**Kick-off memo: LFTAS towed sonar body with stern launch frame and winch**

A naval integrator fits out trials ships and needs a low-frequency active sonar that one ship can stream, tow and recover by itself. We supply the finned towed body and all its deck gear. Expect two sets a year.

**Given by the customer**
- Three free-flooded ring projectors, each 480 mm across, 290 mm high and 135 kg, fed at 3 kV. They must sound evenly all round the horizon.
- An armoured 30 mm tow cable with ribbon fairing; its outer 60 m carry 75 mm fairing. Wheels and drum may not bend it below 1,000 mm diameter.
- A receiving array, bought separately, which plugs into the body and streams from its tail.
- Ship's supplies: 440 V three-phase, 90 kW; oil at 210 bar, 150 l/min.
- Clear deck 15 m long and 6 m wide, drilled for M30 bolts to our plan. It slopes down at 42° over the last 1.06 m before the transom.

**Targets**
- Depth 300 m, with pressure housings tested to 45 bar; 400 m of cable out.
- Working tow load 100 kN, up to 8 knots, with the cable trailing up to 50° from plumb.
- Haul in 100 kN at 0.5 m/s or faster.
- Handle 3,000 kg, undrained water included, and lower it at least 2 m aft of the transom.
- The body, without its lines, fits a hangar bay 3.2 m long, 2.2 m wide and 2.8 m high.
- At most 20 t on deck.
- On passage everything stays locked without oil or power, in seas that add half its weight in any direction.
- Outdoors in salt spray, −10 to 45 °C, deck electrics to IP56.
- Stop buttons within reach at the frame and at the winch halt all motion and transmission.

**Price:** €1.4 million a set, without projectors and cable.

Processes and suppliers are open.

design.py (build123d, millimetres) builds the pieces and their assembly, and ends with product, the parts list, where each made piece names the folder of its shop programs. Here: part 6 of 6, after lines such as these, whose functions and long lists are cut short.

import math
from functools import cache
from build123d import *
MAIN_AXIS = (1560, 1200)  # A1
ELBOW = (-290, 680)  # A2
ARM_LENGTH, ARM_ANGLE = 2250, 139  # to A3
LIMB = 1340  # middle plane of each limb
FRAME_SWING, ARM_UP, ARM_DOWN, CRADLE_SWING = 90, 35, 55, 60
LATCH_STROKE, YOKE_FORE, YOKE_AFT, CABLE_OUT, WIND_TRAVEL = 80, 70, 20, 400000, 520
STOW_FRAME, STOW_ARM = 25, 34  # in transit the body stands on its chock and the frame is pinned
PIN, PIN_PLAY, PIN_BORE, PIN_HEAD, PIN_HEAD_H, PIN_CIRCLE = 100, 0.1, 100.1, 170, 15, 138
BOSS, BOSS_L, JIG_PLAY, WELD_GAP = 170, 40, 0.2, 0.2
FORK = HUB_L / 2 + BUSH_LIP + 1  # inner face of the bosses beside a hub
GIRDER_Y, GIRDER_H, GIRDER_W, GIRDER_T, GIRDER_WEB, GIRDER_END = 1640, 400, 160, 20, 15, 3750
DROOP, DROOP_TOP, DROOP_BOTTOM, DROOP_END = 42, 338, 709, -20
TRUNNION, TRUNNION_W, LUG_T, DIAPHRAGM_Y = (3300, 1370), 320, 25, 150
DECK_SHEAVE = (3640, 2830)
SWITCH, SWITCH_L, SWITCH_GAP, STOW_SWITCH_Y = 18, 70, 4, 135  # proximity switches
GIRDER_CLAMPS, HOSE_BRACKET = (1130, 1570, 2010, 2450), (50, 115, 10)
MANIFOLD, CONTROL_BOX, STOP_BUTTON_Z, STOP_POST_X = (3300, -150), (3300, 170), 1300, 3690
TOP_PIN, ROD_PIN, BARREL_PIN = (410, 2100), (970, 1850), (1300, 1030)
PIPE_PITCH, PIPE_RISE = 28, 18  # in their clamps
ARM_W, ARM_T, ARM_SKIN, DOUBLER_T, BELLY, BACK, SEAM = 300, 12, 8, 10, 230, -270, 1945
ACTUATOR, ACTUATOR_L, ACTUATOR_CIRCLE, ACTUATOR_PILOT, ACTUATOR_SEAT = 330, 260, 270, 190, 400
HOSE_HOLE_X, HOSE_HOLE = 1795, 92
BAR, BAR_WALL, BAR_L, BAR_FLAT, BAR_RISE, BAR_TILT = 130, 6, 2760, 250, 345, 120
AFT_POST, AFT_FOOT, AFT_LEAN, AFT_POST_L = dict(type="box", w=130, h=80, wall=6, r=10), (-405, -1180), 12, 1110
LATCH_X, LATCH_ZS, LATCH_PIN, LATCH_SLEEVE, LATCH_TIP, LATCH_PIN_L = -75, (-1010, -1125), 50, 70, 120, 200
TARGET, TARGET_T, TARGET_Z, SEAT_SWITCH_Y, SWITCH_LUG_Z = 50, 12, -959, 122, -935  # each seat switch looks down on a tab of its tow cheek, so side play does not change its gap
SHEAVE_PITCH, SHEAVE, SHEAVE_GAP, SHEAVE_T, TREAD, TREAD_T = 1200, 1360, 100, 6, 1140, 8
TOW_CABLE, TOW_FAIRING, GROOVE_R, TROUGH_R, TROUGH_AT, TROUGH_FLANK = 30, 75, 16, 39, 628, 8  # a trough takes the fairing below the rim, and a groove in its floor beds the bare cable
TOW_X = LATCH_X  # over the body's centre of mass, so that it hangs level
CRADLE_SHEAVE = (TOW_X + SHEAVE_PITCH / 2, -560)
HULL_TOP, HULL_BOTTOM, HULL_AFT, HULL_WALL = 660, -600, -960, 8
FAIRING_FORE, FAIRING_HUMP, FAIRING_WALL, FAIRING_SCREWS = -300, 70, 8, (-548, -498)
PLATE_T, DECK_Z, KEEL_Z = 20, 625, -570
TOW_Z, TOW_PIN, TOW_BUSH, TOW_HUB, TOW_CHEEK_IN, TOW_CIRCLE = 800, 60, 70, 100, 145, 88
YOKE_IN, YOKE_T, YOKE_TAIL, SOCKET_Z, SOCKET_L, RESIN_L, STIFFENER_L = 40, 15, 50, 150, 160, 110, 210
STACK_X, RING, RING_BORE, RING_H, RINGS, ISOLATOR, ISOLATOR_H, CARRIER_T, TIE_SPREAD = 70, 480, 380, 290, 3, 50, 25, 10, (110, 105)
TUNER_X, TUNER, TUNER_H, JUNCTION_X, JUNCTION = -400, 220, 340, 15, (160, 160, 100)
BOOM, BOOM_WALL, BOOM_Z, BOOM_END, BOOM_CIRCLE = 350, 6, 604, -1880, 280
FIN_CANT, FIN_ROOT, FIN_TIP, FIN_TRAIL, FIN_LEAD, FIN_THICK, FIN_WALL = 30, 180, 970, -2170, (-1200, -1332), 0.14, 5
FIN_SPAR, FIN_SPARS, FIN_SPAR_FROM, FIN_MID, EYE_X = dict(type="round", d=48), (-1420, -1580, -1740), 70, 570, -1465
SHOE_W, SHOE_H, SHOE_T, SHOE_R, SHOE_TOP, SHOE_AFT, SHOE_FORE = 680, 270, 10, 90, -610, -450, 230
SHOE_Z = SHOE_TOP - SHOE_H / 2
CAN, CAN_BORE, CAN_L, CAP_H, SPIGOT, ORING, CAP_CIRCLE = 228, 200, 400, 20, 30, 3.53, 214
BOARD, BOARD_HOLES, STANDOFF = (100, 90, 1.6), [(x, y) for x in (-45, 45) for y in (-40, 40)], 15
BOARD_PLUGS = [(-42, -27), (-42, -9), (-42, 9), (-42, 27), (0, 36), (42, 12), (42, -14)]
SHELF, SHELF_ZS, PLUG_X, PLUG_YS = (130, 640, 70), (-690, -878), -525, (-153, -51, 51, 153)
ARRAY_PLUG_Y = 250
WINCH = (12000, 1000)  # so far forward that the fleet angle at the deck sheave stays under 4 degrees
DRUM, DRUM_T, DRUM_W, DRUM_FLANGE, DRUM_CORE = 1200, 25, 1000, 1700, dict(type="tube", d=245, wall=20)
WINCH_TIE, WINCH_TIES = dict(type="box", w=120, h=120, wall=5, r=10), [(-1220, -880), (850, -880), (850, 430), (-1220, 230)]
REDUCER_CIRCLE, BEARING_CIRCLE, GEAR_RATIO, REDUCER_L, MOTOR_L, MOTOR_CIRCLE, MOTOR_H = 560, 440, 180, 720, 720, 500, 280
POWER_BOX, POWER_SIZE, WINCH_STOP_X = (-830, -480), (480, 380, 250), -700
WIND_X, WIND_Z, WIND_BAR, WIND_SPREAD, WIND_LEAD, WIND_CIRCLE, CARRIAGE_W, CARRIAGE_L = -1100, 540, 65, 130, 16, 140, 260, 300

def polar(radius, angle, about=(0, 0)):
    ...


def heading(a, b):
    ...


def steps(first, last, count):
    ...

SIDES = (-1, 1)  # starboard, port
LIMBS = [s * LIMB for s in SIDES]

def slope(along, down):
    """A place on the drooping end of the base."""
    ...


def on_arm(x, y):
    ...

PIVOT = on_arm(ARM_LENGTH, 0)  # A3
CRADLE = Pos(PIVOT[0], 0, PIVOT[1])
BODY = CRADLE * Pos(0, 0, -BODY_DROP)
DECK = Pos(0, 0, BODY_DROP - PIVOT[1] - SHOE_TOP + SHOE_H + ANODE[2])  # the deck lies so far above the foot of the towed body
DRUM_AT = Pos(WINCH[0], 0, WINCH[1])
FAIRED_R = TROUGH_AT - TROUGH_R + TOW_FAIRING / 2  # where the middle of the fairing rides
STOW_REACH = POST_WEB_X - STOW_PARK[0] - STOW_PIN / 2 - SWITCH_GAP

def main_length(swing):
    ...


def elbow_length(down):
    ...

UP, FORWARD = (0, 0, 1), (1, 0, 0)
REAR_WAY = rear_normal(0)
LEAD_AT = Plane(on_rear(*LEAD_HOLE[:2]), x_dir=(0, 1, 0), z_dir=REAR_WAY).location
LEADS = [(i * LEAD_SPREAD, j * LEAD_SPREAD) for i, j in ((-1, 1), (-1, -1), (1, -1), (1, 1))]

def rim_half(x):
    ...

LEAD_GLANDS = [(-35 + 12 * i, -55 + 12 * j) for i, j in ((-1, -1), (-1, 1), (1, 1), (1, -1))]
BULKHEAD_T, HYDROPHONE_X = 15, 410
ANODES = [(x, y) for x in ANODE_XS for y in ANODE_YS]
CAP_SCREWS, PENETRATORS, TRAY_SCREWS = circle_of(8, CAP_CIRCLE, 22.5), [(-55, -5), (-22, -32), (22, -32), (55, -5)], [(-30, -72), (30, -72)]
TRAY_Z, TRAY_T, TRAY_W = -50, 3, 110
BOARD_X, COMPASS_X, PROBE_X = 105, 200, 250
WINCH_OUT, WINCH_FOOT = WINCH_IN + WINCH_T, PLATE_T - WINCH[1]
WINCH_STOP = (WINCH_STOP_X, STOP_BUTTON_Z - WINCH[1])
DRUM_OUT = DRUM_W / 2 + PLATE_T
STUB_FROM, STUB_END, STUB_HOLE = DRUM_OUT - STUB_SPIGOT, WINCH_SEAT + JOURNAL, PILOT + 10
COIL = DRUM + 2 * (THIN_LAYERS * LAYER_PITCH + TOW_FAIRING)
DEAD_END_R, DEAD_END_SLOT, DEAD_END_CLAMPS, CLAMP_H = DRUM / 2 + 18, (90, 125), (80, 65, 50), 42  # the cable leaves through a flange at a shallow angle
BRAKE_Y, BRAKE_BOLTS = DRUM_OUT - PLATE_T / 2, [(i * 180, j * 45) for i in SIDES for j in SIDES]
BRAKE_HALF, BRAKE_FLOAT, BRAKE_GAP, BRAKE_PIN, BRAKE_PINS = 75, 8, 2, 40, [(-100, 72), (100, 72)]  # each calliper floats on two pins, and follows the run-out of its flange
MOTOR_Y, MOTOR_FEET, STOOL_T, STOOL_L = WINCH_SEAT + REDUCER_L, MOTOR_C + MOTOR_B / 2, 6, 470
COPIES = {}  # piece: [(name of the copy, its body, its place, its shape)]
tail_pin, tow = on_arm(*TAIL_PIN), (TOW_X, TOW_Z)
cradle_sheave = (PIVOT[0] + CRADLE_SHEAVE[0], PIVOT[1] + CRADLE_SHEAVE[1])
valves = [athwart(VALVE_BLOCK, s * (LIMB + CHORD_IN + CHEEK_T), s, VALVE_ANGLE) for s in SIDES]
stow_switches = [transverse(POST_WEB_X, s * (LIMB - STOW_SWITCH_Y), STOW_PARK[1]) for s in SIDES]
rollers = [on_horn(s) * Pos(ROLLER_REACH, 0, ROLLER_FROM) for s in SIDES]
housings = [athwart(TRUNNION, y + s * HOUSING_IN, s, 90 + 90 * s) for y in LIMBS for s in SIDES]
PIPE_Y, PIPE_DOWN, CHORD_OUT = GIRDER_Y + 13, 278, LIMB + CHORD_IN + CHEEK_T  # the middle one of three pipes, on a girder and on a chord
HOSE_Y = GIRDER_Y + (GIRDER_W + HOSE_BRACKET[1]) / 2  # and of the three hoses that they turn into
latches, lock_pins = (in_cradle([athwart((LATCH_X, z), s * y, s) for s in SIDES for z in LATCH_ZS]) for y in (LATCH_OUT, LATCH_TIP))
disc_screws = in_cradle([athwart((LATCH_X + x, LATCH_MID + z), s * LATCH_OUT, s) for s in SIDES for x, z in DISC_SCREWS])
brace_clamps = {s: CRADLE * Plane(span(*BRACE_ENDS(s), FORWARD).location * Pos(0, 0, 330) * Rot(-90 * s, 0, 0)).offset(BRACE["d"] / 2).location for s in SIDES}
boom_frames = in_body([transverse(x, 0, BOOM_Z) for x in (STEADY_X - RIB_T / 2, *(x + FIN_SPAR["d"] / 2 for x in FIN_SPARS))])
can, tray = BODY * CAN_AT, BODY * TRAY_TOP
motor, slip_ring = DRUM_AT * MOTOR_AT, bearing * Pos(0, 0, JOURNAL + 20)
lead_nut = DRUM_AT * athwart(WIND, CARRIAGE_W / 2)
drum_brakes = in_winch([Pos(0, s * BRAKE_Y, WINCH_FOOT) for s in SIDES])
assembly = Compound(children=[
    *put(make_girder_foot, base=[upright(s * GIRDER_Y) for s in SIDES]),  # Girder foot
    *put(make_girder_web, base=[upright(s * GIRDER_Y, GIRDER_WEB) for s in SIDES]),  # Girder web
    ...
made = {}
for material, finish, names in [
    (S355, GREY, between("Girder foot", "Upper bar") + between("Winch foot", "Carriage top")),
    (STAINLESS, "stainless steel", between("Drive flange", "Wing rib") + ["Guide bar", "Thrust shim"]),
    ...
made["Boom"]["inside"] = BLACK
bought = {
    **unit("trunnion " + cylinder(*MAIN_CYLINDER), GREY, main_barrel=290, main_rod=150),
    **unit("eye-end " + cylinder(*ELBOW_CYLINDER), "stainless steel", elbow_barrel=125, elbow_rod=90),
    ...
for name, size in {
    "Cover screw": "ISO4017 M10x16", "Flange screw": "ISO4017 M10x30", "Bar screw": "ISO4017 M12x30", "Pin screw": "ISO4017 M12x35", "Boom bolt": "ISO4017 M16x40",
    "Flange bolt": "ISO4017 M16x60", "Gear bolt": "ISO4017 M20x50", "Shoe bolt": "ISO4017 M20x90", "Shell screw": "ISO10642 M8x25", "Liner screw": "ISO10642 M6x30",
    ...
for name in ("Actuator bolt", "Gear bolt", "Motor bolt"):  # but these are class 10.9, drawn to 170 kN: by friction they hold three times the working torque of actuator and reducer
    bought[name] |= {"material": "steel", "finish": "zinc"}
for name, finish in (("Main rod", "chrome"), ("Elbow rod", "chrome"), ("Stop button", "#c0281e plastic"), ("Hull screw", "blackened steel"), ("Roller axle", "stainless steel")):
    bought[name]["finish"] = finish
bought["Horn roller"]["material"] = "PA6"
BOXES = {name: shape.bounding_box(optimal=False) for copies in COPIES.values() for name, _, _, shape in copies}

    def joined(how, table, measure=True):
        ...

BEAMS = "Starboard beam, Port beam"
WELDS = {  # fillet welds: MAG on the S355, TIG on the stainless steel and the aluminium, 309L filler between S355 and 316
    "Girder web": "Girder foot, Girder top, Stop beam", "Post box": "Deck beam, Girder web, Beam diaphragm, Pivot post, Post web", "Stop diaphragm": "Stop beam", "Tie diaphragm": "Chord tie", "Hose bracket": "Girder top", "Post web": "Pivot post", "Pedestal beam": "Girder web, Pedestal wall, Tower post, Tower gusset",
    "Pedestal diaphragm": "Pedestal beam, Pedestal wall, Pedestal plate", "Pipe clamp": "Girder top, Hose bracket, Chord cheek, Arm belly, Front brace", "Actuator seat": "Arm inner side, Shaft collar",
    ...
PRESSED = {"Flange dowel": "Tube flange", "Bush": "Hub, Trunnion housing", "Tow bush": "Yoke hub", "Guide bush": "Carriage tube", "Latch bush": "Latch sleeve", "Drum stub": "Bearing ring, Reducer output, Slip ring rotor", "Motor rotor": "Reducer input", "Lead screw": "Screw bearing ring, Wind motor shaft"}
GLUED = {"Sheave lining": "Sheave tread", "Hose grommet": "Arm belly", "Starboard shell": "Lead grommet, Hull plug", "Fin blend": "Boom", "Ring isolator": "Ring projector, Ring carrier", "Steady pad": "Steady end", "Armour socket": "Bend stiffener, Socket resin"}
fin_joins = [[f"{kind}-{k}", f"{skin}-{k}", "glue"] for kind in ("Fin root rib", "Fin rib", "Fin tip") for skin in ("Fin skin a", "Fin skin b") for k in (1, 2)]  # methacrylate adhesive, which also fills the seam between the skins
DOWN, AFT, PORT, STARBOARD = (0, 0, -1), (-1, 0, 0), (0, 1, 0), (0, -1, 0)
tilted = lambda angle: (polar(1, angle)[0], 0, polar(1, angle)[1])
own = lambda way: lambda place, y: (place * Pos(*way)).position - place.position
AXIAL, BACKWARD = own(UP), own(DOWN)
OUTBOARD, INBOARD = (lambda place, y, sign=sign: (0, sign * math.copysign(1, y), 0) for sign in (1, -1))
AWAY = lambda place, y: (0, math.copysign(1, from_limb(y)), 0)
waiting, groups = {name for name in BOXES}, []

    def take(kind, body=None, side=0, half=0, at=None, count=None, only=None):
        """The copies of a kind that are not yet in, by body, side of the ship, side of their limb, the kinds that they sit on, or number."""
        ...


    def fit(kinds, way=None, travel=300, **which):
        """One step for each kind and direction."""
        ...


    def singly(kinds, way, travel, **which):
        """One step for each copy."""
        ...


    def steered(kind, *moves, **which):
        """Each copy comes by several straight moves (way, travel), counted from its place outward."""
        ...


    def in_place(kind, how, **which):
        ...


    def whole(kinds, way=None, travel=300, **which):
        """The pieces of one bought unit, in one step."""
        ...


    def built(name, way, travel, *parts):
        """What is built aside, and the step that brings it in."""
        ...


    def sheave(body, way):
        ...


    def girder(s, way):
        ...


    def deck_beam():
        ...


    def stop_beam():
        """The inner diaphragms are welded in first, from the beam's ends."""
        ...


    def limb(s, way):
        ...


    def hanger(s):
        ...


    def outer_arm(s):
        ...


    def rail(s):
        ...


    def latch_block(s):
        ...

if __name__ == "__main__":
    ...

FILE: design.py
    def cradle():
        steady_arm = built("steady arm", tilted(180 + AFT_LEAN), 300, fit("Steady side", side=-1), fit("Steady top, Steady belly, Steady side", PORT), fit("Steady leg", AFT), fit("Steady end", AXIAL))
        from_below = tilted(-70)
        trail_shoe = built("trail shoe", from_below, 900, fit("Trail rib"), fit("Trail plate", from_below), fit("Trail cheek", OUTBOARD))
        return built("cradle", AFT, 2500, fit("Cross tube"), fit("Tube flange", OUTBOARD), fit("Tube saddle, Post cap, Strut cap, Mid post, Post foot", DOWN), fit(BEAMS, OUTBOARD),
                     fit("Side strut", AFT, 700), fit("Front brace, Corner beam", FORWARD), fit("Beam end", AFT), *map(latch_block, SIDES), fit("Latch seat", OUTBOARD),
                     fit("Sheave leg", FORWARD, 900), fit("Boss, Pipe clamp", AXIAL, 100, body="cradle"), fit("Sheave rib", OUTBOARD), fit("Cable keeper, Aft post, Guide bridge", AFT, 500), fit("Back beam", AFT, 500), trail_shoe,
                     fit("Starboard tie, Port tie", OUTBOARD, 700), steady_arm,
                     fit("Lashing pin, Hood cheek, Hood", UP), *map(rail, SIDES), fit("Steady pad", AXIAL), steered("Aft liner", (AXIAL, 30), (tilted(180 + AFT_LEAN), 1200)), steered("Liner screw", (AXIAL, 60), (tilted(180 + AFT_LEAN), 1200), at="Aft liner"),
                     steered("Post liner", (AXIAL, 30), (FORWARD, 1200)), fit("Trail liner", from_below, 900), fit("Liner screw", AXIAL, 100, body="cradle"),
                     fit("Latch bush", OUTBOARD, 400), fit("Grease nipple", AXIAL, 100, body="cradle"), fit("Latch disc", OUTBOARD), fit("Flange screw", AXIAL, 100, body="cradle", count=len(disc_screws)),
                     fit("Seat switch", UP, 150), sheave("cradle sheave", FORWARD), fit("Load pin, Pin screw", AXIAL, 500, body="cradle"))

    def canister():
        caps_of = [built(kind.lower(), way, 400, fit(kind), fit("Cap seal", way and tuple(-v for v in way), 60, at=kind), *more()) for kind, way, more in (
            ("Penetrator cap", AFT, lambda: [fit("Penetrator, Depth sensor", AXIAL, 100), fit("Board tray", FORWARD), fit("Tray screw", AXIAL, 40, at="Board tray"), fit("Board standoff, Sensor board, Attitude sensor, Leak probe, Board screw", UP, 200)]),
            ("Blind cap", FORWARD, lambda: []))]
        shoe_door = built("shoe end", AFT, 100, fit("Shoe end"), fit("Plug shelf, Guard shelf", AFT))
        return built("canister", AFT, 600, fit("Canister tube"), *caps_of, fit("Blind cap screw", AXIAL, 100), shoe_door, fit("Canister screw", AXIAL, 200))

    def shoe():
        return built("shoe", DOWN, 300, fit("Shoe shell"), fit("Shoe rib", AFT, 800, only=[2]), fit("Shoe pad", AFT, 500, count=2), fit("Shoe pad", FORWARD), fit("Shoe rib", AFT), fit("Shoe nose", FORWARD), fit("Wing spar, Stub skin", OUTBOARD, 700),
                     *(fit("Wing rib", OUTBOARD, 700, side=s, count=1) for s in SIDES for _ in range(3)), fit("Wing skin", OUTBOARD, 700), fit("Starboard end plate, Port end plate, Wing screw", AXIAL, 100), fit("Anode", AXIAL, 100, count=len(ANODES)), fit("Flange screw", AXIAL, 100, at="Anode"))

    def tail():
        spanward = lambda place, y: (0, math.copysign(math.sin(math.radians(FIN_CANT)), y), math.cos(math.radians(FIN_CANT)))
        bays = [fit("Boom frame", AFT, 900, count=1) + fit("Fin spar", spanward, 1000, at="Boom frame") for _ in boom_frames]  # each pair of spars is welded to its frame before the next frame goes in
        return built("tail", AFT, 300, fit("Boom"), *bays, fit("Boom flange", FORWARD), fit("Tail eye", DOWN), fit("Fin root, Fin root rib, Fin rib, Fin tip", spanward, 1000),
                     fit("Fin skin a", AXIAL, 75), fit("Fin skin b", BACKWARD, 75), in_place("Fin blend", "poured"), fit("Shell screw", AXIAL, 60, at="Fin tip"), fit("Anode, Flange screw", AFT, at="Boom frame"))

    def towed_body():
        frame = [fit("Keel plate"), fit("Starboard rear post, Port rear post, Nose post, Top deck, Tow cheek, Fairing post, Middle rim lug, End rim lug", UP), fit("Fairing front", UP, 600), fit("Seat target", UP), fit("Stem lug", own(FORWARD), 200), fit("Tail gusset, Tail bulkhead", AFT, 400), fit("Tow stop", UP, 400), fit("Tow boss", AXIAL)]
        stack = built("ring stack", PORT, 700, fit("Ring projector", count=1), fit("Ring isolator", DOWN, count=4), *(fit(kind, UP, count=count) for _ in range(RINGS) for kind, count in (("Ring isolator", 4), ("Ring carrier", 1), ("Ring isolator", 4), ("Ring projector", 1))))
        yoke = built("yoke", None, 0, fit("Yoke hub"), fit("Yoke plate", AWAY), fit("Armour socket", UP), fit("Tow bush", AXIAL), in_place("Socket resin", "poured"), fit("Bend stiffener", UP))
        yoke[0]["path"] = [[0, 0, 100], [900, 0, 0]]  # from ahead, over its forward stop and under the seat targets
        return built("towed body", DOWN, 1200, *frame, singly("Ballast plate", DOWN, 100)[::-1], shoe(), fit("Shoe bolt", UP, 120), canister(), fit("Pin screw", AXIAL, 200, at="Shoe end"),
                     fit("Wet socket, Wet plug", UP, 80), fit("Socket boot", DOWN, 60), fit("Guard plate, Tray screw", AFT),
                     fit("Tuning unit, Junction box", PORT, 500), fit("Hydrophone", DOWN, 100), fit("Pin screw", UP, at="Tuning unit, Junction box"), stack,
                     singly("Lock nut", OUTBOARD, 400, count=4), fit("Tie rod", UP, 1400), fit("Lock nut", UP), fit("Boom gasket", AFT), tail(), singly("Bolt sleeve, Boom bolt", AXIAL, 60, body="hull"), yoke, fit("Tow pin, Flange screw", AXIAL, 400, body="hull"),
                     fit("Starboard shell, Port shell", OUTBOARD, 500), fit("Top fairing", UP), fit("Shell screw, Shell washer, Hull screw, Fairing washer, Fairing screw, Lead grommet, Hull plug", AXIAL, 60))

    def stop_buttons():
        return sum((whole("Stop station, Stop button", (0, s, 0)) for s in SIDES), []) + fit("Station screw", AXIAL, 100, at="Stop station")

    def winch_side(s, way):
        return built(f"winch side {s}", way, 400, fit("Winch foot, Drive foot", side=s), fit("Winch cheek, Motor stool", UP, side=s), fit("Winch rib, Reducer seat, Bearing seat", OUTBOARD, side=s))

    def winch():
        inner_brake_bolts = [k for k, (name, *_) in enumerate(COPIES["Gear bolt"], 1) if abs(BOXES[name].center().Y) < BRAKE_Y]
        ties = [built(f"winch tie {k}", PORT, 300, fit("Winch tie", count=1), fit("Tie end", OUTBOARD, count=2)) for k in range(len(WINCH_TIES))]
        drum = built("drum", PORT, 600, fit("Drum barrel"), fit("Drum flange", OUTBOARD), fit("Drum core", PORT, 1200), fit("Drum stub", OUTBOARD, 400), in_place("Cable coil", "wound"), fit("Cable clamp, Flange bolt", AXIAL, body="drum"))
        carriage = built("carriage", PORT, 300, fit("Carriage plate", side=-1), fit("Carriage tube, Carriage plate", PORT, 400), fit("Carriage top", UP), fit("Guide bush, Grease nipple", AXIAL, body="carriage"), fit("Guide bar", PORT, 1400), whole("Lead screw, Lead nut", PORT, 1500),
                         fit("Flange screw, Roller fairlead, Bar screw", AXIAL, body="carriage"))
        callipers = [{"put": [bracket[0], calliper[0]], "path": [[-900, 0, 0], [0, 0, 250], [-900, 0, 0]]} for bracket, calliper in zip(take("Brake bracket"), take("Drum brake"))]
        return built("winch", UP, 300, winch_side(-1, None), *ties, drum, carriage, winch_side(1, PORT), singly("Boom bolt", AXIAL, 60, at="Tie end"), callipers,
                     steered("Gear bolt", (UP, 55), (INBOARD, 300), (DOWN, 300), only=inner_brake_bolts),
                     whole("Bearing housing, Bearing ring", STARBOARD), whole("Reducer case, Reducer output, Reducer input", PORT), singly("Gear bolt", AXIAL, 380, at="Reducer case"), singly("Gear bolt", AXIAL, 60, body="base"),
                     whole("Slip ring stator, Slip ring rotor", STARBOARD), whole("Motor stator, Motor rotor, Winch brake, Winch encoder", PORT), singly("Boom bolt", AXIAL, 60, body="base"),
                     fit("Motor shim", own(FORWARD), 100), singly("Motor bolt, Lock nut", AXIAL, 80, body="base"), whole("Screw bearing housing, Screw bearing ring", STARBOARD), whole("Wind motor case, Wind motor shaft", PORT), fit("Power box", PORT),
                     singly("Pin screw, Bar screw", AXIAL, 60, at="Slip ring stator, Screw bearing housing, Wind motor case, Power box"), stop_buttons(), fit("Winch hood", tilted(45)), fit("Winch screen", AFT), fit("Tray screw", AXIAL, body="base"))

    def trunnion(k, place):
        return built(f"trunnion {k}", tuple(AXIAL(place, 0)), 150, fit("Trunnion housing", count=1), fit("Bush", AXIAL, 100, body="base", count=1))

    elbow_way, main_way = tilted(heading(BARREL_PIN, tail_pin)), tilted(heading(TRUNNION, ROD_PIN))
    order = sum([
        girder(-1, None), deck_beam(), fit("Pedestal beam", PORT), stop_beam(), girder(1, PORT),
        fit("Pivot post, Post web, Pedestal wall, Pedestal side, Pedestal diaphragm, Pedestal plate, Pedestal web, Pedestal rib, Trunnion lug, Tower post, Tower cap, Tower gusset", UP, 1000),
        fit("Tower bar, Tower knee, Tower stub, Stub end", AFT), fit("Sheave bracket", FORWARD), singly("Cable horn", INBOARD, 105), fit("Tower stay", OUTBOARD), fit("Roller lug", own(FORWARD)),
        *(whole("Roller axle, Horn roller", FORWARD) for _ in SIDES), singly("Boom bolt", AXIAL, 60, at="Roller axle"), fit("Stow switch", AXIAL, 100),
        fit("Boss, Stop pad, Liner screw, Valve manifold, Control box", AXIAL, 100, body="base"), singly("Pin screw", UP, 60, at="Valve manifold, Control box"), stop_buttons(),
        sheave("deck sheave", FORWARD),
        built("frame", UP, 2000, limb(-1, None), fit("Cross beam", PORT), limb(1, PORT), fit("Frame gusset", tilted(DROOP)), fit("Chock cheek, Chock top", UP),
              fit("Stop pad, Liner screw, Bush, Grease nipple, Holding valve", AXIAL, 100, body="frame"), fit("Pin screw", AXIAL, 100, at="Holding valve")),
        fit("Thrust shim", own(FORWARD), 600), fit("Main pin, Stow pin", AXIAL, 500), *(whole("Main barrel, Main rod", UP, 600) + whole("Elbow barrel, Elbow rod", elbow_way, 1800) for _ in SIDES),
        *(trunnion(k, place) for k, place in enumerate(housings, 1)), singly("Boom bolt", AXIAL, 60, at="Trunnion housing"),
        *map(hanger, SIDES), fit("Cylinder pin", AXIAL, 400, body="frame"), *map(outer_arm, SIDES), fit("Elbow pin, Cylinder pin", AXIAL, 500),
        cradle(), fit("Flange shim", AFT), singly("Flange dowel", AXIAL, 80), singly("Flange bolt", AXIAL, 80, body="cradle"), fit("Upper bar", tilted(BAR_TILT)), fit("Bar screw", AXIAL, 100, body="arms"), winch(), towed_body(),
        *(built(f"latch {k}", tuple(AXIAL(place, 0)), 450, whole("Latch cylinder, Latch rod"), fit("Lock pin", BACKWARD, 100, count=1)) for k, place in enumerate(latches, 1)),
        singly("Flange screw, Pin screw", AXIAL, 60),
    ], [])

    # ---- Cables, pipes, hoses and lines
    def cable(d, finish, *legs):
        """Each leg is a body, a frame and the points in that frame."""
        spots = [(body, (DECK * frame * Pos(*point)).position) for body, frame, *points in legs for point in points]
        chords = [(b[1] - a[1]) * (b[1] - a[1]).length for a, b in zip(spots, spots[1:])]
        ways = [(a + b).normalized() for a, b in zip([chords[0], *chords], [*chords, chords[-1]])]
        return {"d": d, "finish": finish, "through": [[body, [round(v, 1) for v in at], [round(v, 3) for v in way]] for (body, at), way in zip(spots, ways)]}

    SHIP, HOSE, PIPE, ROPE = Pos(0, 0, 0), "black rubber", "stainless steel", "#e6e2d4 plastic"
    side_view = lambda y, *spots: [(x, y, z) for x, z in spots]
    wrap = lambda about, r, first, last, count: side_view(0, *(polar(r, angle, about) for angle in steps(first, last, count)))
    tangent = lambda a, ra, b, rb: heading(a, b) + math.degrees(math.acos((ra - rb) / math.dist(a, b)))  # where a line over two wheels touches them
    BARE_R, COIL_R = SHEAVE_PITCH / 2, (COIL - TOW_FAIRING) / 2
    SPAN_ANGLE, WINCH_ANGLE = tangent(cradle_sheave, BARE_R, DECK_SHEAVE, FAIRED_R), tangent(DECK_SHEAVE, FAIRED_R, WINCH, COIL_R)
    on_drum = polar(COIL_R, WINCH_ANGLE)
    inboard = [("base", SHIP, *wrap(DECK_SHEAVE, FAIRED_R, SPAN_ANGLE, WINCH_ANGLE, 4)), ("carriage", DRUM_AT, *side_view(0, polar((WIND_X - on_drum[0]) / math.sin(math.radians(WINCH_ANGLE)), WINCH_ANGLE - 90, on_drum))),
               ("base", DRUM_AT, *wrap((0, 0), COIL_R, WINCH_ANGLE, WINCH_ANGLE - 8, 2))]
    cables = [
        cable(TOW_CABLE, HOSE, ("cradle", CRADLE, (TOW_X, 0, CRADLE_SHEAVE[1])), ("yoke", BODY, (TOW_X, 0, TOW_Z + SOCKET_Z + RESIN_L))),
        cable(TOW_CABLE, HOSE, ("cradle", SHIP, *wrap(cradle_sheave, BARE_R, 180, SPAN_ANGLE, 9)), *inboard),
        cable(TOW_FAIRING, HOSE, ("cradle", SHIP, *side_view(0, polar(250, SPAN_ANGLE - 90, polar(BARE_R, SPAN_ANGLE, cradle_sheave)))), *inboard),  # fairing against strumming
        cable(16, HOSE, ("yoke", BODY, *side_view(0, (TOW_X, TOW_Z + SOCKET_Z), (TOW_X + 10, 910), (TOW_X + 65, 865))), ("hull", BODY, *side_view(0, (35, 800), (48, 730), (30, 670), (JUNCTION_X, 645), (JUNCTION_X, DECK_Z)))),
        cable(16, "#c0281e plastic", ("hull", BODY, (JUNCTION_X - 100, 50, 570), (-140, 55, 565), (-230, 70, 440), (-250, 70, 240), (-320, 60, 150), (TUNER_X, 55, 215), (TUNER_X, 55, 260))),
        cable(14, "#c0281e plastic", ("hull", BODY, (-345, 0, 260), (-345, 0, 235), (-290, 0, 190), (-200, 0, 200), (-170, 0, 200))),
        cable(14, "#c0281e plastic", ("hull", BODY, (-455, 0, 260), (-455, 0, 160), (-340, 0, -10), (-220, 0, -30), (-170, 0, -30))),
        cable(14, "#c0281e plastic", ("hull", BODY, (TUNER_X, -55, 260), (TUNER_X, -55, 160), (-340, -30, -250), (-230, 0, -380), (-170, 0, -380))),
        cable(6, HOSE, ("hull", BODY, (HYDROPHONE_X - 16, 0, 580), (380, -10, 580), (330, -60, 570), (220, -60, 570), (JUNCTION_X + 80, -60, 570))),
        cable(22, ROPE, ("hull", BODY, (JUNCTION_X - 100, 10, 545), (-150, 25, 535), (-280, 150, 530), (-480, 160, 545), (-590, 50, 550), (-680, 0, 550),
                         *side_view(0, (HULL_AFT, 549), (-1300, 530), (-1700, 510), (BOOM_END + 40, 470), (-1950, 430), (-2055, 200), (-2020, -180), (-1800, -680)),
                         (-1440, 50, -1040), (-1130, 130, -1030), (-850, 210, -780), (-690, 240, -520), (-590, ARRAY_PLUG_Y, -440), (PLUG_X, ARRAY_PLUG_Y, -510), (PLUG_X, ARRAY_PLUG_Y, -557))),
        cable(8, PIPE, ("hull", BODY, *((EYE_X, y, BOOM_Z - BOOM / 2 - down) for y, down in ((-18, 46), (-22, 80), (-16, 110), (0, 120), (16, 110), (22, 80), (18, 46), (0, 44), (-12, 44))))),  # shackle
        cable(16, ROPE, ("hull", BODY, *side_view(0, (EYE_X, BOOM_Z - BOOM / 2 - 120), (-1490, 250), (-1585, -40), (-1770, -580), (-2060, -1130), (-2550, -1720)))),
        cable(26, ROPE, ("hull", BODY, *side_view(0, (-1490, 250), (-1585, -40)))),  # its splice
        *(cable(10, "#a9aaa4 plastic", ("hull", BODY, *((x, s * (rim_half(x) + 3), HULL_TOP) for x in steps(HULL_AFT, FAIRING_FORE, 7)))) for s in SIDES),  # bead of sealant between shell and fairing
    ]
    plugs = [Vector(BOARD_X + x, y, STANDOFF + BOARD[2] + 7) for x, y in BOARD_PLUGS]
    for y, (across, down), (dy, dz), (gy, gz), plug in zip(PLUG_YS, PENETRATORS, LEADS, LEAD_GLANDS, plugs):
        hole, end = (LEAD_AT * Pos(dy, dz, 0)).position, (across, SHOE_Z + down)
        cables += [
            cable(12, HOSE, ("hull", BODY, (JUNCTION_X - 100, gy, DECK_Z + gz), (-140, gy - 15, DECK_Z + gz - 5), (-240 + dz, -140 + dy, 400), (-270 + dz, -130 + dy, -50), hole - REAR_WAY * 110, hole - REAR_WAY * 20, hole + REAR_WAY * 30, (PLUG_X - 110, (hole.Y + y) / 2, -400), (PLUG_X, y, -520), (PLUG_X, y, -557))),
            cable(6, HOSE, ("hull", BODY, (PLUG_X, y, -740), (PLUG_X, y, -765), (PLUG_X + 5, (y + across) / 2, -800), (SHOE_AFT - 48, *end), (SHOE_AFT - 24, *end))),
            cable(3, "#c0281e plastic", ("hull", BODY, (SHOE_AFT + CAP_H + SPIGOT, *end), (SHOE_AFT + CAP_H + SPIGOT + 12, *end)), ("hull", tray, plug + (-13, 0, 20), plug)),
        ]
    cables += [
        cable(3, HOSE, ("hull", tray, (0, 0, -TRAY_Z), (15, 0, -TRAY_Z), (BOARD_X - 20, 28, 48), plugs[4])),
        cable(3, HOSE, ("hull", tray, plugs[5], (BOARD_X + 55, 12, 42), (COMPASS_X - 15, 8, 38), (COMPASS_X - 5, 5, 22))),
        cable(2, HOSE, ("hull", tray, plugs[6], (BOARD_X + 55, -16, 42), (COMPASS_X + 30, -16, 34), (PROBE_X - 3, -2, 16), (PROBE_X, 0, 4))),
    ]
    for s in SIDES:
        across = lambda *points: [(x, s * y, z) for x, y, z in points]
        at_y = lambda y, *spots: side_view(s * y, *spots)
        belly = lambda y, *xs: at_y(y, *(on_arm(x, BELLY + PIPE_RISE) for x in xs))
        for k, (d, source) in enumerate(((20, MANIFOLD), (20, MANIFOLD), (12, CONTROL_BOX))):
            gap, finish, level = PIPE_PITCH * k, PIPE if k < 2 else HOSE, GIRDER_H + PIPE_RISE
            line, down, off_chord = PIPE_Y + gap - PIPE_PITCH, PIPE_DOWN + gap - PIPE_PITCH, CHORD_OUT + PIPE_RISE
            hose_x, hose_y, turn_x = GIRDER_CLAMPS[0] + 30, HOSE_Y + PIPE_Y - line, GIRDER_CLAMPS[0] - 40
            turn = [polar((hose_y - line) / 2, angle, (turn_x, (hose_y + line) / 2)) for angle in steps(270, 90, 5)]
            start = lambda z, x: [(source[0] - 90, source[1] + s * (70 - gap), z), (source[0] - 260, source[1] + s * (70 - gap), z), (x - gap, s * 300, z), (x - gap, s * 1000, z)]
            valve = lambda x, y, z: (valves[s > 0] * Pos(x, y * s, z)).position
            cables += [
                cable(d, HOSE, ("base", SHIP, *start(470 + gap, 2930), *across((2880 - gap, 1100, 1000))), (f"main barrel {1 + (s > 0)}", SHIP, *across((2980 + gap, 1130, 1520), (3010 + gap, LIMB - 100, 1548), (3010 + gap, LIMB - 55, 1548)))),
                cable(d, finish, ("base", SHIP, *start(412 + gap, 2800), *across((2760 - gap, line - 80, 412 + gap), (2650, line, level), (2500, line, level), (turn_x + 100, line, level), *((x, y, level) for x, y in turn), (hose_x, hose_y, level)))),
                # The loop at the main hinge has slack for the frame's whole swing.
                cable(d, HOSE, ("base", SHIP, *across((hose_x, hose_y, level), (1300, hose_y, 385), (1560, hose_y, 290), (1790, hose_y, 335), (1760, hose_y - 10, 455), (1540, hose_y - 30, 650))),
                      ("frame", SHIP, *across((1390, hose_y - 90, 900)), valve(440, gap - 78, 110), valve(320, gap - 28, 70), valve(250, gap - 28, 70))),
                cable(d, HOSE, ("frame", SHIP, valve(-210, gap - 28, 95), valve(-290, gap - 28, 110), *across((470 - gap, 1620, 790), (400 - gap, 1520, 730))), (f"elbow barrel {1 + (s > 0)}", SHIP, *across((415 - gap, LIMB + 40, 700 - gap / 2), (431 - gap, LIMB, 636 - gap * 0.58)))),
                cable(d, finish, ("frame", SHIP, valve(-100 + gap, 80, 35), valve(-100 + gap, 150, 35), *at_y(off_chord, slope(900, down), slope(750, down), slope(150, down)))),
                cable(d, HOSE, ("frame", SHIP, *at_y(off_chord, slope(150, down), slope(20, down)), *across((-120, 1600, -60 - gap), (-330 - gap, 1600, 200))), ("arms", SHIP, *at_y(1520, on_arm(-50, 400 + gap)), *belly(LIMB - PIPE_PITCH + gap, 250, 400, 600, SEAM - 600, SEAM - 380),
                      *at_y(LIMB - 18 + 20 * k, on_arm(SEAM - 230, BELLY + 60), on_arm(HOSE_HOLE_X, BELLY + 10), on_arm(HOSE_HOLE_X, BELLY - 60), on_arm(SEAM - 40, 0), on_arm(ARM_LENGTH - ACTUATOR / 2, 0)))),
            ]
        cables.append(cable(6, HOSE, ("arms", SHIP, *(at_y(LIMB + y, on_arm(ARM_LENGTH - r, 0))[0] for r, y in ((ACTUATOR / 2, 50), (186, 64), (186, 106), (167, 129), (140, 136), (60, 136), (34, 136))))))
        for k, (d, finish, y, z) in enumerate(((16, PIPE, 570, LATCH_ZS[0]), (16, PIPE, 570, LATCH_ZS[1]), (8, HOSE, 500, LATCH_ZS[1]))):  # oil to each latch, and the lead of the switches
            out_of_head = at_y(LIMB - 18 + 17 * k, on_arm(ARM_LENGTH - 155, 56), on_arm(SEAM - 30, 62), on_arm(HOSE_HOLE_X + 24, BELLY - 50), on_arm(HOSE_HOLE_X + 24, BELLY + 60))
            clamp = lambda x, out=0: (brace_clamps[s] * Pos(x, s * (k - 1) * PIPE_PITCH, PIPE_RISE + out)).position
            cables += [
                cable(d, HOSE, ("arms", SHIP, *out_of_head, *at_y(LIMB - 220, on_arm(SEAM - 250, BELLY + 250 + 45 * k))), ("cradle", CRADLE, *across((520, 850, -900 - 45 * k))), ("cradle", SHIP, clamp(110), clamp(25))),
                cable(min(d, 12), finish, ("cradle", SHIP, clamp(25), clamp(-40), clamp(-130, 30)), ("cradle", CRADLE, *across((50 + 10 * k, y + 20, z + 110), (20, y, z + 10), (LATCH_X + 36, y, z)))),
            ]
        cables += [
            cable(8, HOSE, ("cradle", CRADLE, *across(*((LATCH_X, 500, z + way * 36) for z, way in zip(LATCH_ZS, SIDES))))),
            cable(6, HOSE, ("cradle", CRADLE, *across(*((LATCH_X, y, z) for y, z in ((SEAT_SWITCH_Y, TARGET_Z + SWITCH_GAP + SWITCH_L), (SEAT_SWITCH_Y, -865), (170, -830), (280, -855), (390, -900), (470, -915), (500, LATCH_ZS[0] + 36)))))),
            cable(6, HOSE, ("base", stow_switches[s > 0], *((0, 0, SWITCH_L - STOW_REACH + z) for z in (0, 20))), ("base", SHIP, *across((1860, 1230, 640), (1910, 1260, 470), (1975, 1290, 395), (2060, 1250, 200), (2200, 1150, 5)),
                  *((x, CONTROL_BOX[1] + 30 * s, z) for x, z in ((2750, 5), (2900, 300), (3050, 520), (CONTROL_BOX[0] - 90, 530))))),
            cable(8, HOSE, ("base", SHIP, (CONTROL_BOX[0] + 90, CONTROL_BOX[1] + 80 * s, 480), (3480, CONTROL_BOX[1] + 80 * s, 480), *across((3560, 500, 410), (3580, 1450, 410), (3620, 1660, 450), (STOP_POST_X, 1690, 700), (STOP_POST_X, 1695, STOP_BUTTON_Z - 34)))),
        ]
    sheave_x, sheave_z = CRADLE_SHEAVE
    power = lambda side, y, z=0: (POWER_BOX[0] + side * (POWER_SIZE[0] / 2 - 5), y, POWER_BOX[1] + z)
    under = lambda x: [(POWER_BOX[0] + x, WINCH_OUT + 170, z) for z in (POWER_BOX[1] - POWER_SIZE[1] / 2, -WINCH[1])]
    over = lambda x, y: [(POWER_BOX[0] + x, y, POWER_BOX[1] + POWER_SIZE[1] / 2 + z) for z in (0, 80)]
    lid = lambda x: [(POWER_BOX[0] + x, WINCH_OUT + POWER_SIZE[2] + out, POWER_BOX[1]) for out in (0, 150)]
    winch_stop = lambda s: [(WINCH_STOP[0], s * (WINCH_OUT + 25), WINCH_STOP[1] - z) for z in (120, 34)]
    round_drum = lambda *spots: [(polar(r, angle)[0], y, polar(r, angle)[1]) for r, angle, y in spots]
    CLAMPED_Y = -DRUM_OUT - TOW_CABLE / 2
    cables += [
        cable(6, HOSE, ("cradle", CRADLE, (sheave_x, -FORK - BOSS_L - PIN_HEAD_H - 25, sheave_z), (sheave_x, -300, sheave_z), (460, -430, -680)), ("cradle", SHIP, (brace_clamps[-1] * Pos(25, -PIPE_PITCH, PIPE_RISE)).position)),
        cable(10, HOSE, ("base", SHIP, (CONTROL_BOX[0], CONTROL_BOX[1] - 110, 480), (MANIFOLD[0], MANIFOLD[1] + 110, 480))),
        cable(16, HOSE, ("base", SHIP, (CONTROL_BOX[0] + 90, CONTROL_BOX[1], 480), (3520, 170, 470), (3800, 250, 20), (4200, 400, 10)), ("base", DRUM_AT, (-2600, WINCH_OUT + 170, -990), (-1600, WINCH_OUT + 170, -990), (-1250, WINCH_OUT + 150, -600), power(-1, WINCH_OUT + 130))),
        *(cable(36, HOSE, ("base", SHIP, (MANIFOLD[0] + 90, MANIFOLD[1] + y, 450), (3540, MANIFOLD[1] + y, 450), (3700, MANIFOLD[1] + y, 250), (3720, MANIFOLD[1] + y, 0))) for y in (-50, 50)),
        *(cable(12, HOSE, ("base", SHIP, (MANIFOLD[0] + 90, MANIFOLD[1] + 12 * s, 490), (3600, MANIFOLD[1] + 12 * s, 490), (3900, MANIFOLD[1] + 12 * s, 20), (4200, MANIFOLD[1] + 12 * s, 8)),
                ("base", DRUM_AT, (-2600, 12 * s, -992), (-1400, 12 * s, -992), (-700, 200 * s, -985), (-330, (BRAKE_Y - 45) * s, -870)), (f"calliper {1 + (s > 0)}", DRUM_AT, (-145, (BRAKE_Y - 45) * s, -850))) for s in SIDES),
        *(cable(d, HOSE, ("base", DRUM_AT, *under(x))) for d, x in ((45, 130), (14, 40), (16, -20), (16, -80))),
        cable(45, HOSE, ("base", DRUM_AT, *lid(120), (-650, MOTOR_Y + 20, -100), (-380, MOTOR_Y + 300, 265), (-120, MOTOR_Y + 300, 265))),
        *(cable(10, HOSE, ("base", DRUM_AT, *lid(x), (-700, MOTOR_Y + 320, -300), (-380, MOTOR_Y + z, 0), (-r, MOTOR_Y + z, 0))) for x, z, r in ((30, MOTOR_L + 65, 180), (0, MOTOR_L + 160, 60))),
        cable(14, HOSE, ("base", DRUM_AT, *over(-170, WINCH_OUT + 190), (WIND_X, WINCH_OUT + 270, 250), (WIND_X, WINCH_OUT + 270, WIND_Z - 80))),
        cable(8, HOSE, ("base", DRUM_AT, *over(130, WINCH_OUT + 60), *winch_stop(1))),
        cable(8, HOSE, ("base", DRUM_AT, power(-1, WINCH_OUT + 70, -100), (-1250, WINCH_OUT + 60, -640), (-1370, WINCH_OUT - 20, -900), (-1390, 400, -992), (-1390, -400, -992), (-1370, 20 - WINCH_OUT, -900), (-1250, -WINCH_OUT - 40, -600), *winch_stop(-1))),
        # The armour ends behind the last clamp, and the core goes on through the drum's shaft to the slip ring.
        cable(TOW_CABLE, HOSE, ("drum", DRUM_AT, *round_drum(*((DEAD_END_R, angle, y) for angle, y in ((135, 15 - DRUM_W / 2), (125, 15 - DRUM_W / 2), (108, -BRAKE_Y), (90, CLAMPED_Y), *((a, CLAMPED_Y) for a in DEAD_END_CLAMPS), (40, CLAMPED_Y)))))),
        cable(16, HOSE, ("drum", DRUM_AT, *round_drum((DEAD_END_R, 40, CLAMPED_Y), (590, 10, CLAMPED_Y), (520, -25, CLAMPED_Y), (420, -52, CLAMPED_Y), (390, -66, -480), (340, -110, -250), (280, -165, -20), (180, 180, 0), (100, 180, 0), (20, 180, -90)),
                         (0, -STUB_FROM, 0), (0, -STUB_END + 50, 0))),
        cable(30, HOSE, ("base", slip_ring, (0, 0, 330), (0, 0, 400), (0, -200, 540), (0, -WINCH[1], 500))),
    ]

    # ---- Joints
    raised = lambda at: list((DECK * Pos(*at)).position)

    def hinge(name, parent, moves, at, y=0, axis=PORT, **more):
        return {"name": name, "type": "hinge", "on": parent, "moves": moves, "at": raised((at[0], y, at[1])), "axis": list(axis), **more}

    def slide(name, parent, moves, at, axis, limits):
        return {"name": name, "type": "slide", "on": parent, "moves": moves, "at": raised(at), "axis": list(axis), "range": [round(v, 1) for v in limits]}

    LATCHES = [f"latch {k}" for k in range(1, len(latches) + 1)]
    unlatched = {name: LATCH_STROKE for name in LATCHES}
    launched = {**unlatched, "winch": 360}
    PER_DEGREE = round(math.radians(COIL_R), 2)
    tow_point = (BODY * Pos(TOW_X, 0, TOW_Z)).position
    joints = [
        hinge("main frame", "base", "frame", MAIN_AXIS, range=[0, FRAME_SWING]),
        hinge("elbow", "frame", "arms", ELBOW, range=[-ARM_DOWN, ARM_UP]),
        hinge("cradle", "arms", "cradle", PIVOT, range=[-CRADLE_SWING, CRADLE_SWING], after=launched),
        *(slide(name, "cradle", name, place.position, AXIAL(place, 0), (0, LATCH_STROKE)) for name, place in zip(LATCHES, latches)),
        {"name": "tow cable", "type": "cord", "on": "cradle", "moves": "yoke", "at": raised((tow_point.X, 0, cradle_sheave[1])), "axis": list(DOWN), "range": [0, CABLE_OUT], "after": unlatched},
        hinge("tow pivot", "yoke", "hull", (tow_point.X, tow_point.Z), range=[-YOKE_FORE, YOKE_AFT], after=launched, holds_by="load"),
        # While the frame, the arms or the cradle move with the body latched, the winch holds 10 kN on the load pin, and takes in or gives the 2 m or more by which the cable's way changes.
        hinge("winch", "base", "drum", WINCH, axis=STARBOARD, range=[0, CABLE_OUT // PER_DEGREE]),
        hinge("winch motor", "base", "rotor", WINCH, MOTOR_Y, STARBOARD),
        slide("level wind", "base", "carriage", lead_nut.position, PORT, (-WIND_TRAVEL, WIND_TRAVEL)),
        hinge("wind screw", "base", "wind screw", (WINCH[0] + WIND_X, WINCH[1] + WIND_Z)),
        hinge("cradle sheave", "cradle", "cradle sheave", cradle_sheave),
        hinge("deck sheave", "base", "deck sheave", DECK_SHEAVE),
        *({"name": f"horn roller {k}", "type": "hinge", "on": "base", "moves": f"horn roller {k}", "at": raised(place.position), "axis": list(AXIAL(place, 0))} for k, place in enumerate(rollers, 1)),
        *(slide(f"calliper {k}", "base", f"calliper {k}", place.position, PORT, (-BRAKE_GAP, BRAKE_GAP)) for k, place in enumerate(drum_brakes, 1)),  # on a true flange its pads end its travel
    ]
    loops = []
    for k, y in enumerate(LIMBS, 1):
        for name, parent, driven, foot, eye, way, strokes in (
            ("main", "base", "frame", TRUNNION, ROD_PIN, main_way, [main_length(a) - main_length(0) for a in (FRAME_SWING, 0)]),
            ("elbow", "frame", "arms", BARREL_PIN, tail_pin, elbow_way, [elbow_length(a) - elbow_length(0) for a in (ARM_DOWN, -ARM_UP)]),
        ):
            joints += [hinge(f"{name} barrel {k}", parent, f"{name} barrel {k}", foot, y, range=[-45, 45]), slide(f"{name} rod {k}", f"{name} barrel {k}", f"{name} rod {k}", (eye[0], y, eye[1]), way, (strokes[0] - 4, strokes[1] + 4))]
            loops.append({"between": [f"{name} rod {k}", driven], "at": raised((eye[0], y, eye[1])), "axis": list(PORT)})

    def plumb(frame, arm):
        return {"main frame": frame, "elbow": arm, "cradle": -frame - arm}

    def paid_out(turn):
        sheaves = -round(math.degrees(turn * PER_DEGREE / FAIRED_R))
        return {"winch": turn, "level wind": round(turn / 360 * TOW_FAIRING), "cradle sheave": sheaves, "deck sheave": sheaves}

    bodies = {}
    for name, body, _, _ in sum(COPIES.values(), []):
        bodies.setdefault(body, []).append(name)

    product = {
        "name": "LFTAS towed sonar body with stern launch frame and winch",
        "yearly": 2,
        "pieces": {name: bought.get(name) or made[name] for name in COPIES},
        "bodies": bodies,
        "joins": joined("weld", WELDS) + joined("press", PRESSED) + joined("glue", GLUED) + fin_joins + [["Cable coil-1", "Drum barrel-1", "linked"]],
        "joints": joints,
        "loops": loops,
        "stops": [{"joint": "tow pivot", "at": at, "between": ["Yoke plate-1", f"Tow stop-{k}"]} for k, at in ((1, -YOKE_FORE), (2, YOKE_AFT))]
                 + [{"joint": "level wind", "at": s * WIND_TRAVEL, "between": ["Carriage tube-1", f"Winch cheek-{k}"]} for k, s in enumerate(SIDES, 1)]
                 + [{"joint": f"calliper {k}", "at": s * BRAKE_GAP, "between": [f"Drum brake-{k}", f"Drum flange-{k}"]} for k in (1, 2) for s in SIDES],

        "couples": [
            {"follows": "tow cable", "drive": "winch", "ratio": PER_DEGREE, "drum": "Cable coil-1"},
            {"follows": "winch motor", "drive": "winch", "ratio": GEAR_RATIO, "between": ["Reducer input-1", "Reducer output-1"], "unit": True},
            {"follows": "wind screw", "drive": "level wind", "ratio": -360 / WIND_LEAD, "between": ["Lead screw-1", "Lead nut-1"], "unit": True},
        ],
        # Hydraulic axes: both sides together at 210 bar, at their shortest lever, and "brake" is their load-holding valves.
        "drives": [
            {"joint": "main frame", "by": ["Main barrel-1", "Main rod-1"], "rated": 345000, "peak": 345000, "speed": 3, "brake": True},
            {"joint": "elbow", "by": ["Elbow barrel-1", "Elbow rod-1"], "rated": 180000, "peak": 200000, "speed": 4, "brake": True},
            {"joint": "cradle", "by": ["Actuator case-1", "Actuator shaft-1"], "rated": 60000, "peak": 60000, "speed": 8, "brake": True},
            *({"joint": name, "by": [f"Latch cylinder-{k}", f"Latch rod-{k}"], "rated": 25000, "peak": 30000, "speed": 60} for k, name in enumerate(LATCHES, 1)),
            {"joint": "winch", "by": ["Motor stator-1", "Motor rotor-1"], "rated": 81000, "peak": 95000, "speed": 49, "brake": True},  # 100 kN on the top layer takes 72 kNm, and the rest is for friction; the two callipers hold 97 kNm on the drum itself
            {"joint": "level wind", "by": ["Wind motor case-1", "Wind motor shaft-1"], "rated": 20000, "peak": 25000, "speed": 24, "brake": True},
        ],
        "tools": [{"on": "Cross tube-1", "at": raised(tow_point), "payload_kg": 3000}],
        # Four cables come from the ship's cabinet to the power box (isolators, fuses, contactors, earth). Winch inverter, 440 V 3~ 160 A (45 mm): winch motor, 125 A (45 mm).
        # Level wind inverter, 440 V 3~ 6 A (14 mm): its motor, 3.2 A (14 mm, with the cores of its brake and encoder). Fixed 440 V 3~ 10 A (16 mm): the brakes' rectifiers (10 and 14 mm) and the 24 V supply.
        # Bus, encoder pairs and both stop channels (16 mm): to the controller, the inverters' safe torque off and the sonar's inhibit.
        # 24 V 10 A and the bus go from the power box to the control box (16 mm): the manifold's solenoids (10 mm), the other solenoids and the cylinder transducers (12 mm), latch switches (8 mm),
        # seat switches, load pin and cradle encoders (6 mm), winch encoder (10 mm). The two stow switches (6 mm) lie in series in the enable of the main cylinders' valves.
        # Any of the four stop buttons (8 mm, two channels) drops the safety relay: the valves shut, the inverters and contactors let go, all brakes set and transmission stops. The latches close by their springs.
        # Oil at 210 bar, 150 l/min, from the ship to the manifold (36 mm), which works the main cylinders and frees the drum's callipers (12 mm); pressure and return (20 mm) go on to the valve blocks for the elbows and in the heads, and from there to the latches (16 and 12 mm).
        # 3 kV 5 A transmit and 48 V 2 A from the ship's sonar cabinet, with the fibres: slip ring, tow cable, junction box; then tuning unit and rings (16 and 14 mm), wet plugs and sensor board (12, 6 and 3 mm), and the array's umbilical (22 mm).
        "cables": cables,
        "order": groups + order,
        "show": [
            {"move": plumb(STOW_FRAME - 3, STOW_ARM - 20), "seconds": 0.6, "steady": True},
            {"move": plumb(STOW_FRAME, STOW_ARM), "seconds": 0.5, "steady": True},
            {"move": plumb(STOW_FRAME - 3, STOW_ARM - 20), "seconds": 0.5, "steady": True},
            {"move": plumb(50, -20), "seconds": 0.6, "steady": True},
            {"move": plumb(3, -33), "seconds": 1.1, "steady": True},
            {"move": unlatched, "seconds": 0.4, "steady": True},
            {"move": paid_out(160), "seconds": 1, "steady": True},
            {"move": {"tow pivot": -12}, "seconds": 0.4, "steady": True},
            {"move": {"tow pivot": 0}, "seconds": 0.4, "steady": True},
            {"move": paid_out(0), "seconds": 0.8, "steady": True},
            {"move": dict.fromkeys(LATCHES, 0), "seconds": 0.4, "steady": True},
            {"move": plumb(0, 0), "seconds": 0.8, "steady": True},
        ],
        "tolerances": {"together": [["Drive flange", "Tube flange"], ["Hanger flange", "Boss"]]},  # the dowel holes are reamed through both flanges, and the hangers are bored with the frame, each once they are set in line
        "stands": False,
        "mounted": ["Girder foot-1", "Girder foot-2", "Winch foot-1", "Drive foot-1"],
        "spec": {
            "grams": 15000000,
            "volts": 440, "watts": 77000, "ip": 56, "use": "outdoor, wet", "celsius": [-10, 45], "depth_m": 300,
            "loads": [{"on": "Tow pin-1", "newtons": 100000, "way": list(DOWN)}, {"in": "Canister tube-1", "bar": 45}],
        },
    }
    assert not waiting, waiting
